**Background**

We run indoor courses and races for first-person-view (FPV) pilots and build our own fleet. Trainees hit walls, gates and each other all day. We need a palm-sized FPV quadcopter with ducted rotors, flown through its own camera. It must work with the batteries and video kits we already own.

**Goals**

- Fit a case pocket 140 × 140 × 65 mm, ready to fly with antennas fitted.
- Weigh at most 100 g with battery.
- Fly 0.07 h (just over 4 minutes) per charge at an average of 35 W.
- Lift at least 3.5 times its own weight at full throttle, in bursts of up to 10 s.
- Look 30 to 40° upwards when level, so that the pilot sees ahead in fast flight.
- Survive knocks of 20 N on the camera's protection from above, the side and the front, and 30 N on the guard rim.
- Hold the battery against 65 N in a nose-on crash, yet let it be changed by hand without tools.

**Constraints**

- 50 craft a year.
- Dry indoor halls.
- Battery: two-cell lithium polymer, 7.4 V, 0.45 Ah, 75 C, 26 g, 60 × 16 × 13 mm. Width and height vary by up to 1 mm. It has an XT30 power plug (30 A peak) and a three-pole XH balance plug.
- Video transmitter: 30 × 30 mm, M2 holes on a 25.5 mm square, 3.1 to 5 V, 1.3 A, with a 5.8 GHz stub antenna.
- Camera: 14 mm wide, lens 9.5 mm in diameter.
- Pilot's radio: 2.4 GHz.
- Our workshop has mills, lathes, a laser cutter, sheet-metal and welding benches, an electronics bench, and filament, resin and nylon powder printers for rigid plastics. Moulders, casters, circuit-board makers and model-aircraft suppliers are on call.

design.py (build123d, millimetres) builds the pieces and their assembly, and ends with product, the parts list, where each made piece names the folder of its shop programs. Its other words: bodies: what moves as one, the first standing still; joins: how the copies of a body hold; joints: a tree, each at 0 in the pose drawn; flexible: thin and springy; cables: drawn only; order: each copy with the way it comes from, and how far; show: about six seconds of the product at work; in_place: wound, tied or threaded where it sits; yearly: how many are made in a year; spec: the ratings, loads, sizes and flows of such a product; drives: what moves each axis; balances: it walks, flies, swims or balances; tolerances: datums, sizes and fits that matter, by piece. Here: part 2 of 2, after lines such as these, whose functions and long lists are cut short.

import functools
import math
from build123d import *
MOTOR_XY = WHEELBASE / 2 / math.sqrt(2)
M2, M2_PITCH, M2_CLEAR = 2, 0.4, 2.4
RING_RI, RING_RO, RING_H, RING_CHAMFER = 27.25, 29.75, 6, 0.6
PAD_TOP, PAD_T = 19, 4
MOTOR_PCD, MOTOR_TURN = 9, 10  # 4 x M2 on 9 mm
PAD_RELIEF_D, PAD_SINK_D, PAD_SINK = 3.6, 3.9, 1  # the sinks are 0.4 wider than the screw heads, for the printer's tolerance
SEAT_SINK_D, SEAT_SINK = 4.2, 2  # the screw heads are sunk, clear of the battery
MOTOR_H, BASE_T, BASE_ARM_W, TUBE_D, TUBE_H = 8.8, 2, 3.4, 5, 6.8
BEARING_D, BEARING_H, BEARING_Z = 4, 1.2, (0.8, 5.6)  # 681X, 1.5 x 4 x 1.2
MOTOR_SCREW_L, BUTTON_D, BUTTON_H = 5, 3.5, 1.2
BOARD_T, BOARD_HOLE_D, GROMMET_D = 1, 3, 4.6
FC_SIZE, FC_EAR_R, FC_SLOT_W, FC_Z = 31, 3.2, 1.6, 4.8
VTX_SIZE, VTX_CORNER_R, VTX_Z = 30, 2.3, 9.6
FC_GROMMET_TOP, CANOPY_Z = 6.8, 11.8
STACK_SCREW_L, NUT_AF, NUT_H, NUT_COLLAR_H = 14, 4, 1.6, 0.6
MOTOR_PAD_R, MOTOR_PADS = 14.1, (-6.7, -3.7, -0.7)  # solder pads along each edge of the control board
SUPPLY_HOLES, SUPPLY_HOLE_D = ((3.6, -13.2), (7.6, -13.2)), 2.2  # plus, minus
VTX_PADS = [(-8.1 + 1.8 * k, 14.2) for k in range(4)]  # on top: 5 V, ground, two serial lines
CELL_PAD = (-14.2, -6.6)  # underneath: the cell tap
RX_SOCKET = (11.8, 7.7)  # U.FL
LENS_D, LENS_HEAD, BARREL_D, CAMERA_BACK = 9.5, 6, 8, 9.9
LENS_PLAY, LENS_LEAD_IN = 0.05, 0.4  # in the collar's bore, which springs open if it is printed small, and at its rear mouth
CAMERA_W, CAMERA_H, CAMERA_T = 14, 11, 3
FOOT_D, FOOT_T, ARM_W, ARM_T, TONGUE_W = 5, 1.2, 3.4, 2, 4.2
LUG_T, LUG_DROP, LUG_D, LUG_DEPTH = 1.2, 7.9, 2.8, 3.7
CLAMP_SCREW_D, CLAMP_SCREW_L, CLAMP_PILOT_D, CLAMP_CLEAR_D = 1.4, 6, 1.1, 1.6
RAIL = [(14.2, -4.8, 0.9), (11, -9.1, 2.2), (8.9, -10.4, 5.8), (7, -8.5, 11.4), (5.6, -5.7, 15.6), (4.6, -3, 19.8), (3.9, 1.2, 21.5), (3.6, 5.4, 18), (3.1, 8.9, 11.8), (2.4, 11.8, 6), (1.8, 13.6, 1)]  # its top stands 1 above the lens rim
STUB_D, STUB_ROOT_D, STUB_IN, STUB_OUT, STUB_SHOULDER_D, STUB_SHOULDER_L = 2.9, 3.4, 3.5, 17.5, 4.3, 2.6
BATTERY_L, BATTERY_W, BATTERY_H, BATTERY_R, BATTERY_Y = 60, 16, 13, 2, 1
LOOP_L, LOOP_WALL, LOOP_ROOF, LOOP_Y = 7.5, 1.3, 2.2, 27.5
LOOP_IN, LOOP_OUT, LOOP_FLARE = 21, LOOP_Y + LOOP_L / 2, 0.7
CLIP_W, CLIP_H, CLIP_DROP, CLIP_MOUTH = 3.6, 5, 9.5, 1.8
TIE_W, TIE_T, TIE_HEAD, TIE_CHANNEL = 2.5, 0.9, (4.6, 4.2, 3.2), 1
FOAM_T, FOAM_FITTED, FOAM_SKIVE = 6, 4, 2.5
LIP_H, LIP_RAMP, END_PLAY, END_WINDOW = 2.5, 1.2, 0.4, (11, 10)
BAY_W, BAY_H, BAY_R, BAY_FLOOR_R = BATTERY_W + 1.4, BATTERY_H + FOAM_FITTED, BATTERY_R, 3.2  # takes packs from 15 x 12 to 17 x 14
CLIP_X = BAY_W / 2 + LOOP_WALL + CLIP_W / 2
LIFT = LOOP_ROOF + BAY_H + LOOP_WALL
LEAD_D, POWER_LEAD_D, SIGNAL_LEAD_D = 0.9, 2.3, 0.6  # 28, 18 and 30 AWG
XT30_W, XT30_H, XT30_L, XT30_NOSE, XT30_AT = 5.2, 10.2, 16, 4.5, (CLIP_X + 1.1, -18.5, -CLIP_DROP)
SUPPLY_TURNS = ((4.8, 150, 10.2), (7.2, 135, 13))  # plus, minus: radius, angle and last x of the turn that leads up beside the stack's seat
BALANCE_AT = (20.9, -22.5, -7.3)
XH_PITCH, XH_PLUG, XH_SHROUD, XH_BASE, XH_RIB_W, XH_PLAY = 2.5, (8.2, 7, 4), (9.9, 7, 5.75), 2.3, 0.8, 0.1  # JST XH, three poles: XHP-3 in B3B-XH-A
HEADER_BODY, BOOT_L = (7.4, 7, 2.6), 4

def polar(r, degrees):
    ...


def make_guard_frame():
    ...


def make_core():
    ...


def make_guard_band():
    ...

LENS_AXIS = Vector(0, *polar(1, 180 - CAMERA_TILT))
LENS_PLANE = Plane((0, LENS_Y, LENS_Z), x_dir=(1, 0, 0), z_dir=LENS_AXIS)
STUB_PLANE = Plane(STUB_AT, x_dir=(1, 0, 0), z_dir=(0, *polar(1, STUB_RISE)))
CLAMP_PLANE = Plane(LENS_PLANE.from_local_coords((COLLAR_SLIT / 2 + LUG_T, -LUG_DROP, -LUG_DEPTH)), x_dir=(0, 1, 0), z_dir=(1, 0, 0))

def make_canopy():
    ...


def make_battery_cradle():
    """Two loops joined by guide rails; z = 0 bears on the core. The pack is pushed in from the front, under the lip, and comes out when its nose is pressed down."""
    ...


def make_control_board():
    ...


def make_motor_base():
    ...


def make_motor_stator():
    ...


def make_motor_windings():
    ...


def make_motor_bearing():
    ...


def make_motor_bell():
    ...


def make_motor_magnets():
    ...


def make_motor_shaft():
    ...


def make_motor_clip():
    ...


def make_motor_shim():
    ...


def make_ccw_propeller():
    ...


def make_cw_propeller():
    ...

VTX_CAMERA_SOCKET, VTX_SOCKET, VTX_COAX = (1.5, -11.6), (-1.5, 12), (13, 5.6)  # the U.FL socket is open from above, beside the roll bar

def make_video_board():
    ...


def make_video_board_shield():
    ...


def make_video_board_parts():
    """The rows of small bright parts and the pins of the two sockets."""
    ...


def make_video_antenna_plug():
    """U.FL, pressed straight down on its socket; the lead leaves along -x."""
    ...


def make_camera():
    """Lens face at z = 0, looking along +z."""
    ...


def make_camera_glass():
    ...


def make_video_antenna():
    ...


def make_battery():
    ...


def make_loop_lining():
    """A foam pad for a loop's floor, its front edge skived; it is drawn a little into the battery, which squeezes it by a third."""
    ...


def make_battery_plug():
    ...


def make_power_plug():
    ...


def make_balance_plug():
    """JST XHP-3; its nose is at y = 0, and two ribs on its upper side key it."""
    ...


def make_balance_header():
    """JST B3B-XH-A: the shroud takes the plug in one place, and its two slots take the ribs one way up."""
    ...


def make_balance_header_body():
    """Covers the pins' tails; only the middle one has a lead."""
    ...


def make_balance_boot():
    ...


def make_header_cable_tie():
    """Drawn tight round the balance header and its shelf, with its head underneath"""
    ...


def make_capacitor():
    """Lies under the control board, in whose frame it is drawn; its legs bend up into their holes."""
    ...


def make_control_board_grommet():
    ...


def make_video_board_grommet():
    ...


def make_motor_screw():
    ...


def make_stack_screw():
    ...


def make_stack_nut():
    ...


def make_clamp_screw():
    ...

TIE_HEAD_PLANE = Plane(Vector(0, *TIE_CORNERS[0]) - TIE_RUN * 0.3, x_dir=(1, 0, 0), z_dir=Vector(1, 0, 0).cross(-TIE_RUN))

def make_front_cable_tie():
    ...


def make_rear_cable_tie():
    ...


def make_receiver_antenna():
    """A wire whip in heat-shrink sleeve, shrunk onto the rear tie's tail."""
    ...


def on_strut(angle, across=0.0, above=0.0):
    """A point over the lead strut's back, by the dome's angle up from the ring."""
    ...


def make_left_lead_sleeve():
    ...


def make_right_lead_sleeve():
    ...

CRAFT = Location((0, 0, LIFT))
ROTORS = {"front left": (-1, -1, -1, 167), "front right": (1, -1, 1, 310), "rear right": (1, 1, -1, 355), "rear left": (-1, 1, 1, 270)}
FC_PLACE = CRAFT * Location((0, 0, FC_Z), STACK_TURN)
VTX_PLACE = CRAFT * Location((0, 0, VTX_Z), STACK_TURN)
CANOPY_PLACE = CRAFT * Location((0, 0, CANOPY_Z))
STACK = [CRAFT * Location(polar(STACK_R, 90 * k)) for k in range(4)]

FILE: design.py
AXES = [CRAFT * Location((sx * MOTOR_XY, sy * MOTOR_XY, 0)) for sx, sy, _, _ in ROTORS.values()]
PADS = [axis * Location((0, 0, 0), sx * sy * MOTOR_TURN) for axis, (sx, sy, _, _) in zip(AXES, ROTORS.values())]
MOTORS = [pad * Location((0, 0, PAD_TOP - PAD_T), (180, 0, 0)) for pad in PADS]
PROPS = [axis * Location((0, 0, PAD_TOP - PAD_T - MOTOR_H), angle) for axis, (_, _, _, angle) in zip(AXES, ROTORS.values())]
LININGS = [Location((0, y + 2 * LOOP_FLARE, LOOP_WALL)) for y in (-LOOP_OUT, LOOP_IN)]
VTX_PLUG = VTX_PLACE * Location((*VTX_COAX, BOARD_T), 55)

if __name__ == "__main__":
    guard_band, base, stator, windings, bearing = make_guard_band(), make_motor_base(), make_motor_stator(), make_motor_windings(), make_motor_bearing()
    bell, magnets, shaft, clip, shim = make_motor_bell(), make_motor_magnets(), make_motor_shaft(), make_motor_clip(), make_motor_shim()
    cw, ccw, left_sleeve, right_sleeve = make_cw_propeller(), make_ccw_propeller(), make_left_lead_sleeve(), make_right_lead_sleeve()
    motor_screw, stack_screw, stack_nut = make_motor_screw(), make_stack_screw(), make_stack_nut()
    fc_grommet, vtx_grommet, lining = make_control_board_grommet(), make_video_board_grommet(), make_loop_lining()
    assembly = Compound(children=[
        CRAFT * make_guard_frame(),  # Guard frame-1
        CRAFT * make_core(),  # Core-1
        *[axis * Location((0, 0, 0), 45 + 90 * k) * guard_band for k, axis in enumerate(AXES)],  # Guard band
        *[place * base for place in MOTORS],  # Motor base
        *[place * stator for place in MOTORS],  # Motor stator
        *[place * windings for place in MOTORS],  # Motor windings
        *[place * Location((0, 0, z)) * bearing for place in MOTORS for z in BEARING_Z],  # Motor bearing
        *[place * bell for place in MOTORS],  # Motor bell
        *[place * magnets for place in MOTORS],  # Motor magnets
        *[place * shaft for place in MOTORS],  # Motor shaft
        *[place * clip for place in MOTORS],  # Motor shaft clip
        *[place * shim for place in MOTORS],  # Motor shim
        *[pad * Location((0, side * MOTOR_PCD / 2, PAD_TOP - PAD_SINK)) * motor_screw for pad in PADS for side in (-1, 1)],  # Motor screw
        *[place * cw for place in PROPS[0::2]],  # CW propeller
        *[place * ccw for place in PROPS[1::2]],  # CCW propeller
        *[AXES[k] * Location((0, 0, 0), 90 * k) * left_sleeve for k in (0, 2)],  # Left lead sleeve
        *[AXES[k] * Location((0, 0, 0), 90 * (k - 1)) * right_sleeve for k in (1, 3)],  # Right lead sleeve
        *[place * Location((0, 0, SEAT_SINK), (180, 0, 0)) * stack_screw for place in STACK],  # Stack screw
        *[place * Location((0, 0, FC_Z)) * fc_grommet for place in STACK],  # Control board grommet
        FC_PLACE * make_control_board(),  # Control board-1
        FC_PLACE * make_capacitor(),  # Capacitor-1
        *[place * Location((0, 0, VTX_Z)) * vtx_grommet for place in STACK],  # Video board grommet
        VTX_PLACE * make_video_board(),  # Video board-1
        VTX_PLACE * make_video_board_shield(),  # Video board shield-1
        VTX_PLACE * make_video_board_parts(),  # Video board parts-1
        CANOPY_PLACE * make_canopy(),  # Canopy-1
        CANOPY_PLACE * LENS_PLANE.location * make_camera(),  # Camera-1
        CANOPY_PLACE * LENS_PLANE.location * make_camera_glass(),  # Camera glass-1
        CANOPY_PLACE * CLAMP_PLANE.location * make_clamp_screw(),  # Clamp screw-1
        CANOPY_PLACE * STUB_PLANE.location * make_video_antenna(),  # Video antenna-1
        *[place * Location((0, 0, CANOPY_Z + FOOT_T)) * stack_nut for place in STACK],  # Stack nut
        VTX_PLUG * make_video_antenna_plug(),  # Video antenna plug-1
        CRAFT * make_battery_cradle(),  # Battery cradle-1
        *[place * lining for place in LININGS],  # Loop lining
        CRAFT * Location((0, 0, 0), 180) * make_front_cable_tie(),  # Front cable tie-1
        CRAFT * make_rear_cable_tie(),  # Rear cable tie-1
        CRAFT * make_receiver_antenna(),  # Receiver antenna-1
        CRAFT * Location((0, BATTERY_Y, -LOOP_ROOF)) * make_battery(),  # Battery-1
        CRAFT * Location(XT30_AT) * make_battery_plug(),  # Battery plug-1
        CRAFT * Location(XT30_AT) * make_power_plug(),  # Power plug-1
        CRAFT * Location(BALANCE_AT) * make_balance_plug(),  # Balance plug-1
        CRAFT * Location(BALANCE_AT) * make_balance_header(),  # Balance header-1
        CRAFT * Location(BALANCE_AT) * make_balance_header_body(),  # Balance header body-1
        CRAFT * Location(BALANCE_AT) * make_balance_boot(),  # Balance boot-1
        CRAFT * Location(BALANCE_AT) * make_header_cable_tie(),  # Header cable tie-1
    ])


# ================================================================ wiring
# Rails: pack 7.4 V (8.4 full), about 5 A in flight and 30 A in bursts, through the XT30 plug, 18 AWG leads and a current shunt to the control board, with 220 uF across it.
#   The flight processor reads the shunt and holds the sum to 30 A, the XT30's peak and under the pack's 33 A; a burst of 10 s warms the leads by 25 K. The gate drivers run on this rail.
#   5 V (set to 4.8, since the video board takes 3.1 to 5 V), 1.6 A from the board's step-down converter feeds the video board (1.3 A) and, through a diode, the 3.3 V regulator (0.3 A: processors, gyro, barometer, memory, receiver).
#   USB feeds that regulator alone.
# Motors: each has its own 12 A three-phase bridge on the control board and three 28 AWG leads, 8.7 A peak (7.1 A with all four at full throttle); the bridge brakes it and reads its speed from the back EMF.
# Camera: coaxial ribbon to the video board. Video board: four wires (5 V, ground, two serial lines) to the control board. Each antenna has its own coaxial lead and U.FL plug.
# Balance plug: only its middle pole is wired, through 100k to the control board's voltage input
# There is no stop button: disarming, radio failsafe or unplugging stops the motors.
# As on any racing quadcopter the pack has no fuse or cut-off, which would drop the craft; the board measures current and both cells, and warns the pilot.
# The balance header is tied to the cradle's shelf; the XT30 pair stands on its short stiff leads beside the pack, and the clip holds those.
# Motors and boards are cooled by the propellers' air, and bear full throttle only in bursts of about 10 s.


def at(place, *point):
    return (place * Location(point)).position


def cable(d, finish, points, first=None, last=None):
    """A lead through points; it leaves and arrives as given, and otherwise follows its neighbours."""
    points = [Vector(p) for p in points]
    steps = [(b - a).normalized() for a, b in zip(points, points[1:])]
    ways = [Vector(first or steps[0]), *[a + b for a, b in zip(steps, steps[1:])], Vector(last or steps[-1])]
    return {"d": d, "finish": finish, "through": [["frame", [round(v, 2) for v in p], [round(v, 3) for v in w.normalized()]] for p, w in zip(points, ways)]}


def motor_leads(index):
    """Out of the motor's inboard side, up onto the lead strut, through its sleeve, down into the side slot and along the control board's edge."""
    sx, sy, _, _ = list(ROTORS.values())[index]
    edge = FC_PLACE * Location((0, 0, 0), 180 + 90 * index)
    side = -sx * sy  # the end of that edge at which the leads arrive
    leads = []
    for k, pad in zip((-1, 0, 1), sorted(MOTOR_PADS, key=lambda t: -side * t)):
        over = [(*polar(4.9, 52 - 13 * k), PAD_TOP - PAD_T - 2.5), (8.6 - 0.3 * k, 5.4 - k, 13.2), (10.6 - 0.2 * k, 8.8 - 0.3 * k, 16.2 - k), (8.4 + 0.7 * k, 12.6 + 0.3 * k, 19.5 - 0.6 * k),
                *[on_strut(angle, k * LEAD_D, 0.75) for angle in (60, 48, 35)], (6.4 + k, 28.8 - 0.3 * k, 9.8), (10.8 + 0.6 * k, 30 - 0.9 * k, 7.4)]
        points = [(sx * (MOTOR_XY - x), sy * (MOTOR_XY - y), LIFT + z) for x, y, z in over]
        points += [at(edge, 17 + 0.8 * k, side * 10.2, 2.3), at(edge, MOTOR_PAD_R + 0.1, pad, BOARD_T + LEAD_D / 2)]
        if abs(side * 10.2 - pad) > 7:
            points.insert(-1, at(edge, 16.2 + 0.5 * k, pad + side * 3.4, 2.3))
        leads.append(cable(LEAD_D, "black rubber", points))
    return leads


def supply_leads():
    """Round the battery's nose and through the clip to the plug; from its mate in a half turn up to the control board."""
    x, y, z = XT30_AT
    nose, tail, leads = BATTERY_Y - BATTERY_L / 2, y + XT30_L, []
    for k, finish, hole, (radius, arc, lane) in zip((1, -1), ("red rubber", "black rubber"), SUPPLY_HOLES, SUPPLY_TURNS):
        level = -CLIP_DROP + POWER_LEAD_D / 2 * k
        pack = [(-5.5, nose, -9.8 + 1.3 * k), (-3, nose - 7.5, -10.2 + 1.3 * k), (4, nose - 10.5, -10.2 + 1.3 * k), (CLIP_X - 1, nose - 7, level), (CLIP_X, -LOOP_OUT, level), (CLIP_X, LOOP_L - LOOP_OUT, level), (x, y, z + 1.8 * k)]
        leads.append(cable(POWER_LEAD_D, finish, [at(CRAFT, *p) for p in pack], (0, -1, 0), (0, 1, 0.2 * k)))
        start, end = at(CRAFT, x, tail, z + 2.2 * k), at(FC_PLACE, *hole, -POWER_LEAD_D / 2)
        turn = [start + Vector((lane - x) * t, *polar(radius, arc * t - 90)) + Vector(0, 0, radius) for t in (0, 1 / 3, 2 / 3, 1)]
        leads.append(cable(POWER_LEAD_D, finish, [*turn, end], (0, 1, 0), (0.5, -1, 0.6)))
    return leads


def balance_leads():
    x, y, z = BALANCE_AT
    nose = BATTERY_Y - BATTERY_L / 2
    pack = [cable(SIGNAL_LEAD_D, finish, [at(CRAFT, *p) for p in ((3 - k, nose, -6.2), (6.5 - k, nose - 5 - 0.7 * k, -6.2), (x - 4 + 1.8 * k, nose - 6 - k, -6.6), (x + XH_PITCH * k, y - XH_PLUG[1], z))], (0, -1, 0), (0, 1, 0))
            for k, finish in zip((-1, 0, 1), ("red rubber", "black rubber", "black rubber"))]
    tail = y + XH_BASE + HEADER_BODY[1] + BOOT_L
    way = [at(CRAFT, *p) for p in ((x, tail, z), (x - 2, tail + 3, z + 3.4), (12.5, -10, -1), (9, -10.5, 0.6), (4, -11, 1.6))]
    tap = cable(SIGNAL_LEAD_D, "white rubber", [*way, at(FC_PLACE, CELL_PAD[0] + 3, CELL_PAD[1], -1.6), at(FC_PLACE, *CELL_PAD, -SIGNAL_LEAD_D / 2)], (0, 1, 0))
    return [*pack, tap]


def video_leads():
    camera = CANOPY_PLACE * LENS_PLANE.location
    x, y = VTX_CAMERA_SOCKET
    ribbon = [cable(0.45, "#b4b0aa rubber", [*[at(VTX_PLACE, x + 2 + 0.5 * k, y - out, z) for out, z in ((1.1, 1.4), (3.4, 1.6), (5.2, 3.8), (3.2, 6.4))],
                                         at(camera, CAMERA_W / 2, -4 + 0.4 * k, -CAMERA_BACK - CAMERA_T / 2)], last=(-1, 0, 0.4)) for k in range(-2, 3)]
    x, y = VTX_SOCKET
    harness = [cable(SIGNAL_LEAD_D, finish, [at(VTX_PLACE, x - 1.5 + k, y + 1.8, BOARD_T + 1), at(VTX_PLACE, (x - 1.5 + k + pad[0]) / 2, y + 5.2, -0.7), at(FC_PLACE, *pad, BOARD_T + SIGNAL_LEAD_D / 2)], (-1, 1, 0), (1, -1, 0))
               for k, (finish, pad) in enumerate(zip(("red rubber", "black rubber", "yellow rubber", "grey rubber"), VTX_PADS))]
    stub = CANOPY_PLACE * STUB_PLANE.location
    coax = cable(0.8, "black rubber", [at(stub, 0, 0, -STUB_IN), at(CANOPY_PLACE, 0.4, 2.6, 6.4), at(CANOPY_PLACE, 4, 4.8, 1.4), at(VTX_PLUG, -3, 0, 1.3)], tuple(-STUB_PLANE.z_dir), tuple(Plane(VTX_PLUG).x_dir))
    whip = cable(0.8, "grey rubber", [at(FC_PLACE, *RX_SOCKET, BOARD_T + 1.2), at(CRAFT, 3.8, 18.5, 7.3), at(CRAFT, 3.4, 27, 7.8), at(CRAFT * TIE_HEAD_PLANE.location, 1.6, 0, TIE_HEAD[2] + 3)])
    return [*ribbon, *harness, coax, whip]


# ================================================================ product
def copies(name, *numbers):
    return [f"{name}-{n}" for n in numbers]


def propeller_of(k):
    return f"{'CCW' if k % 2 else 'CW'} propeller-{k // 2 + 1}"


def turning_parts(k):
    return [f"Motor {part}-{k + 1}" for part in ("bell", "magnets", "shaft", "shaft clip", "shim")]


def motor_parts(k):
    return [f"Motor {part}-{k + 1}" for part in ("base", "stator", "windings")] + copies("Motor bearing", 2 * k + 1, 2 * k + 2) + turning_parts(k)


FOUR = (1, 2, 3, 4)
ORANGE, BLACK = "#f4560e plastic", "black plastic"
MOTOR = "brushless outrunner motor 1202.5, 11000 KV, shaft 1.5, 7.4 V 8.7 A, sensorless"
VIDEO = "digital HD video transmitter board 5.8 GHz, 25.5 x 25.5, 5 V 1.3 A"
CAMERA = "FPV camera 14 mm, 1080p, 170 degree lens"
HEADER = "JST XH shrouded header 3 pin, with cover, boot and a lead on the middle pin"
UPWARD, DOWNWARD = [0, 0, 1], [0, 0, -1]

product = {
    "name": "Micro ducted FPV quadcopter",
    "yearly": 50,
    "balances": True,
    "pieces": {
        "Guard frame": {"folder": "guard_frame", "material": "PA12", "finish": ORANGE},
        "Core": {"folder": "core", "material": "PETG", "finish": BLACK},
        "Guard band": {"folder": "guard_band", "material": "PETG", "finish": BLACK, "flexible": True},
        "Canopy": {"folder": "canopy", "material": "PA12", "finish": ORANGE},
        "Battery cradle": {"folder": "battery_cradle", "material": "PA12", "finish": ORANGE},
        "Control board": {"folder": "control_board", "material": "FR4", "finish": BLACK},
        "Motor base": {"bought": MOTOR, "material": "aluminium 7075", "finish": "black anodised", "grams": 0.4,
                       "threads": [{"male": False, "d": M2, "pitch": M2_PITCH, "from": [*polar(MOTOR_PCD / 2, 90 * k), 0], "to": [*polar(MOTOR_PCD / 2, 90 * k), BASE_T]} for k in range(4)]},
        "Motor stator": {"bought": MOTOR, "material": "coated silicon steel", "finish": "#4d6b2a paint", "grams": 0.9},
        "Motor windings": {"bought": MOTOR, "material": "copper", "finish": "copper", "grams": 0.8},
        "Motor bearing": {"bought": MOTOR, "material": "bearing steel", "finish": "steel", "grams": 0.1},
        "Motor bell": {"bought": MOTOR, "material": "aluminium and steel", "finish": "stainless steel", "grams": 1.1},
        "Motor magnets": {"bought": MOTOR, "material": "neodymium", "finish": "blackened steel", "grams": 0.9},
        "Motor shaft": {"bought": MOTOR, "material": "stainless steel 420", "finish": "steel", "grams": 0.19},
        "Motor shaft clip": {"bought": MOTOR, "material": "spring steel", "finish": "blackened steel", "grams": 0.01},
        "Motor shim": {"bought": MOTOR, "material": "brass", "finish": "brass", "grams": 0.003},
        "Motor screw": {"bought": "button head socket screw M2 x 5, nylon patch", "material": "steel", "finish": "blackened steel", "grams": 0.18,
                        "threads": [{"male": True, "d": M2, "pitch": M2_PITCH, "from": [0, 0, 0], "to": [0, 0, -MOTOR_SCREW_L]}]},
        "CW propeller": {"bought": "three-blade propeller 2023, 2 x 2.3 inch, bore 1.5, clockwise", "material": "PC", "finish": "#3a3f44 plastic", "grams": 0.6},
        "CCW propeller": {"bought": "three-blade propeller 2023, 2 x 2.3 inch, bore 1.5, anticlockwise", "material": "PC", "finish": "#3a3f44 plastic", "grams": 0.6},
        "Left lead sleeve": {"bought": "self-adhesive harness tape 12 mm", "material": "fabric", "finish": "black fabric", "grams": 0.08},
        "Right lead sleeve": {"bought": "self-adhesive harness tape 12 mm", "material": "fabric", "finish": "black fabric", "grams": 0.08},
        "Stack screw": {"bought": f"ISO4762 M2x{STACK_SCREW_L}", "finish": "zinc steel"},
        "Stack nut": {"bought": "ISO10511 M2", "finish": "blackened steel"},
        "Control board grommet": {"bought": "silicone damping grommet M2 x 3.2", "material": "silicone", "finish": "#c9c9c9 rubber", "grams": 0.04},
        "Video board grommet": {"bought": "silicone damping grommet M2 x 5", "material": "silicone", "finish": "black rubber", "grams": 0.07},
        "Capacitor": {"bought": "low-ESR polymer capacitor 220 uF 16 V, 5 x 11", "material": "aluminium", "finish": BLACK, "grams": 0.5},
        "Video board": {"bought": VIDEO, "material": "FR4", "finish": "#1c211d plastic", "grams": 4.6},
        "Video board shield": {"bought": VIDEO, "material": "nickel silver", "finish": "grey anodised", "grams": 0.4},
        "Video board parts": {"bought": VIDEO, "material": "ceramic and tin", "finish": "tin", "grams": 0.1},
        "Camera": {"bought": CAMERA, "material": "plastic", "finish": BLACK, "grams": 1.8},
        "Camera glass": {"bought": CAMERA, "material": "glass", "finish": "#10121c plastic", "grams": 0.03},
        "Clamp screw": {"bought": "self-tapping pan head screw 1.4 x 6", "material": "steel", "finish": "zinc steel", "grams": 0.09,
                        "threads": [{"male": True, "d": CLAMP_SCREW_D, "pitch": -0.45, "from": [0, 0, 0], "to": [0, 0, -CLAMP_SCREW_L]}]},
        "Video antenna": {"bought": "5.8 GHz stub antenna in rubber sleeve, U.FL", "material": "rubber", "finish": "black rubber", "grams": 0.5},
        "Video antenna plug": {"bought": "U.FL plug, crimped on the antenna's lead", "material": "brass", "finish": "gold", "grams": 0.03},
        "Receiver antenna": {"bought": "2.4 GHz wire antenna in heat-shrink sleeve, U.FL", "material": "rubber", "finish": "black rubber", "grams": 0.4},
        "Front cable tie": {"bought": "nylon zip tie, 2.5 wide, tail cut", "material": "PA6", "finish": BLACK, "grams": 0.13},
        "Rear cable tie": {"bought": "nylon zip tie, 2.5 wide, tail left on", "material": "PA6", "finish": BLACK, "grams": 0.14},
        "Header cable tie": {"bought": "nylon zip tie, 2.5 wide, tail cut", "material": "PA6", "finish": BLACK, "grams": 0.13},
        "Loop lining": {"bought": f"self-adhesive open-cell polyurethane foam pad {FOAM_T} mm, 25 kPa", "material": "foam", "finish": "black rubber", "grams": 0.04},
        "Battery": {"bought": "lithium polymer battery 2S, 7.4 V, 0.45 Ah, 75 C, 60 x 16 x 13", "material": "lithium polymer", "finish": "#26282b plastic", "grams": 26},
        "Battery plug": {"bought": "XT30 plug, female", "material": "PA6", "finish": BLACK, "grams": 0.9},
        "Power plug": {"bought": "XT30 plug, male, sleeved", "material": "PA6", "finish": BLACK, "grams": 0.8},
        "Balance plug": {"bought": "JST XH plug 3 pin", "material": "PA6", "finish": "white plastic", "grams": 0.3},
        "Balance header": {"bought": HEADER, "material": "PA6", "finish": "white plastic", "grams": 0.25},
        "Balance header body": {"bought": HEADER, "material": "PA6", "finish": BLACK, "grams": 0.2},
        "Balance boot": {"bought": HEADER, "material": "plastic", "finish": "white plastic", "grams": 0.1},
    },
    "bodies": {"frame": ["Guard frame-1"], **{f"{name} rotor": [*turning_parts(k), propeller_of(k)] for k, name in enumerate(ROTORS)}},
    "joins": [
        ["Core-1", "Guard frame-1", "glue"],
        *[[band_copy, "Guard frame-1", "glue"] for band_copy in copies("Guard band", *FOUR)],
        *[[propeller_of(k), f"Motor shaft-{k + 1}", "press"] for k in range(4)],
        *[[sleeve, "Guard frame-1", "glue"] for sleeve in copies("Left lead sleeve", 1, 2) + copies("Right lead sleeve", 1, 2)],
        ["Capacitor-1", "Control board-1", "solder"],
        ["Video board shield-1", "Video board-1", "solder"],
        ["Video board parts-1", "Video board-1", "solder"],
        ["Camera glass-1", "Camera-1", "glue"],
        ["Camera-1", "Canopy-1", "clamp"],
        ["Video antenna-1", "Canopy-1", "press"],
        *[[f"{end} cable tie-1", other, "tie"] for end in ("Front", "Rear") for other in ("Guard frame-1", "Battery cradle-1")],
        *[["Header cable tie-1", other, "tie"] for other in ("Balance header body-1", "Battery cradle-1")],
        ["Video antenna plug-1", "Video board parts-1", "press"],  # held by its sprung contact
        ["Receiver antenna-1", "Rear cable tie-1", "press"],  # its sleeve is heat-shrunk onto the tail
        *[[lining_copy, "Battery cradle-1", "glue"] for lining_copy in copies("Loop lining", 1, 2)],
        ["Battery plug-1", "Power plug-1", "press"],  # held by its sprung contacts, and pulled apart by hand
        ["Balance plug-1", "Balance header-1", "press"],  # held by its sprung contacts, and pulled apart by hand
        ["Balance header body-1", "Balance header-1", "glue"],
        ["Balance boot-1", "Balance header body-1", "glue"],  # adhesive-lined heat-shrink
    ],
    "joints": [{"name": f"{name} rotor", "type": "hinge", "on": "frame", "moves": f"{name} rotor", "at": list(place.position), "axis": UPWARD} for name, place in zip(ROTORS, MOTORS)],
    # Direct drive at 0.87 mN m an ampere: 7.1 mN m at 8.7 A and about 50,000 rpm at full throttle, 3.3 mN m at 4.3 A lasting
    "drives": [{"joint": f"{name} rotor", "by": [f"Motor stator-{k + 1}", f"Motor bell-{k + 1}"], "rated": 0.0033, "peak": 0.0071, "speed": 300000} for k, name in enumerate(ROTORS)],
    "cables": [*[lead for k in range(4) for lead in motor_leads(k)], *supply_leads(), *balance_leads(), *video_leads()],
    "order": [
        {"put": ["Guard frame-1"]},
        {"put": ["Core-1"], "from": DOWNWARD, "travel": 15},
        {"put": copies("Guard band", *FOUR), "from": DOWNWARD, "travel": 15},
        *[{"put": motor_parts(k), "from": DOWNWARD, "travel": 25} for k in range(4)],
        # Drawn to 0.03 N m, 15 MPa under the head; their nylon patch keeps them from turning, and thrust presses the motor against its pad
        {"put": copies("Motor screw", *range(1, 9)), "from": UPWARD, "travel": 10},
        {"put": copies("Stack screw", *FOUR), "from": DOWNWARD, "travel": 20},
        # The grommets are squeezed through the boards' holes, and are drawn as the stack nuts leave them
        {"group": "controller", "steps": [{"put": ["Control board-1"]}, {"put": ["Capacitor-1"], "from": DOWNWARD, "travel": 10}, {"put": copies("Control board grommet", *FOUR), "from": UPWARD, "travel": 8}]},
        {"put": ["@controller"], "from": UPWARD, "travel": 30},
        {"put": copies("Left lead sleeve", 1, 2) + copies("Right lead sleeve", 1, 2), "in_place": "wound"},
        {"group": "bay", "steps": [{"put": ["Battery cradle-1"]}, {"put": ["Loop lining-1"], "path": [[0, 0, 0.5], [0, -15, 0]]}, {"put": ["Loop lining-2"], "path": [[0, 0, 0.5], [0, -15, 0]]}]},
        {"put": ["@bay"], "from": DOWNWARD, "travel": 15},
        {"put": ["Front cable tie-1", "Rear cable tie-1"], "in_place": "tied"},
        # Its U.FL plug is pressed onto the control board now, while that lies open
        {"put": ["Receiver antenna-1"], "from": list(TIE_HEAD_PLANE.z_dir), "travel": 15},
        {"group": "transmitter", "steps": [{"put": ["Video board-1", "Video board shield-1", "Video board parts-1"]}, {"put": copies("Video board grommet", *FOUR), "from": UPWARD, "travel": 8}]},
        {"put": ["@transmitter"], "from": UPWARD, "travel": 20},
        {"group": "head", "steps": [
            {"put": ["Canopy-1"]},
            {"put": ["Camera-1", "Camera glass-1"], "path": [list(LENS_AXIS * -7.6), [0, 0, -1.5], [0, -1, -3], [0, 0, -20]]},
            # Drawn half a turn past the first grip on the lens
            {"put": ["Clamp screw-1"], "from": [1, 0, 0], "travel": 15}]},
        {"put": ["@head"], "from": UPWARD, "travel": 20},
        {"put": copies("Stack nut", 1, 2, 3), "from": UPWARD, "travel": 8},
        {"put": ["Stack nut-4"], "path": [[0, 0, 3.5], [0, -10, 0]]},
        {"put": ["Video antenna-1"], "from": list(STUB_PLANE.z_dir), "travel": 15},
        # The antenna's lead and plug go through the canopy's tube ahead of it
        {"put": ["Video antenna plug-1"], "from": UPWARD, "travel": 30},
        # These two come on leads that were soldered to the control board before it went in
        {"put": ["Power plug-1"], "from": DOWNWARD, "travel": 15},
        {"put": ["Balance header-1", "Balance header body-1", "Balance boot-1"], "path": [[0, 0, 2.2], [15, 0, 0], [0, 0, -20]]},
        {"put": ["Header cable tie-1"], "in_place": "tied"},
        {"put": [propeller_of(k) for k in range(4)], "from": DOWNWARD, "travel": 25},
        {"put": ["Battery-1"], "path": [[0, 0, -LIP_H - 0.1], [0, -100, 0]]},
        {"put": ["Battery plug-1"], "path": [[0, -XT30_NOSE - 0.3, 0], [0, 0, -15]]},
        {"put": ["Balance plug-1"], "from": [0, -1, 0], "travel": 45},
    ],
    "show": [{"move": {f"{name} rotor": spin * (turns if spin > 0 else other) * 360 for name, (_, _, spin, _) in ROTORS.items()}, "seconds": 2, "steady": True} for turns, other in ((1, 1), (5, 5), (10, 8))],
    # The lens collar grips from a bore that is 0.25 small to one that is 0.2 large
    "tolerances": {"Canopy": {"features": [{"at": list(LENS_PLANE.from_local_coords((0, 0, -LUG_DEPTH))), "d": LENS_D + LENS_PLAY, "size": [-0.25, 0.2]}]}},
    "spec": {"grams": 90, "size": [127, 127, None], "volts": 7.4, "watts": 35, "run_hours": 0.07,
             # Full thrust of each rotor; knocks on the camera's roll bars from above, the side and the front, and on a guard ring; the pack against its lip in a nose-on crash
             "loads": [*[{"on": f"Motor base-{k}", "newtons": 1.2, "way": UPWARD} for k in FOUR],
                       *[{"on": "Canopy-1", "newtons": 20, "way": way, "at": list(at(CANOPY_PLACE, *RAIL[6]))} for way in (DOWNWARD, [-1, 0, 0], [0, 1, 0])],
                       {"on": "Guard frame-1", "newtons": 30, "way": [0, 1, 0], "at": list(at(AXES[0], 0, -RING_RO, RING_H / 2))},
                       {"on": "Battery cradle-1", "newtons": 65, "way": [0, -1, 0], "at": list(at(CRAFT, BAY_W / 4, BATTERY_Y - BATTERY_L / 2 - END_PLAY, -LOOP_ROOF - LIP_H / 2))}]},
}
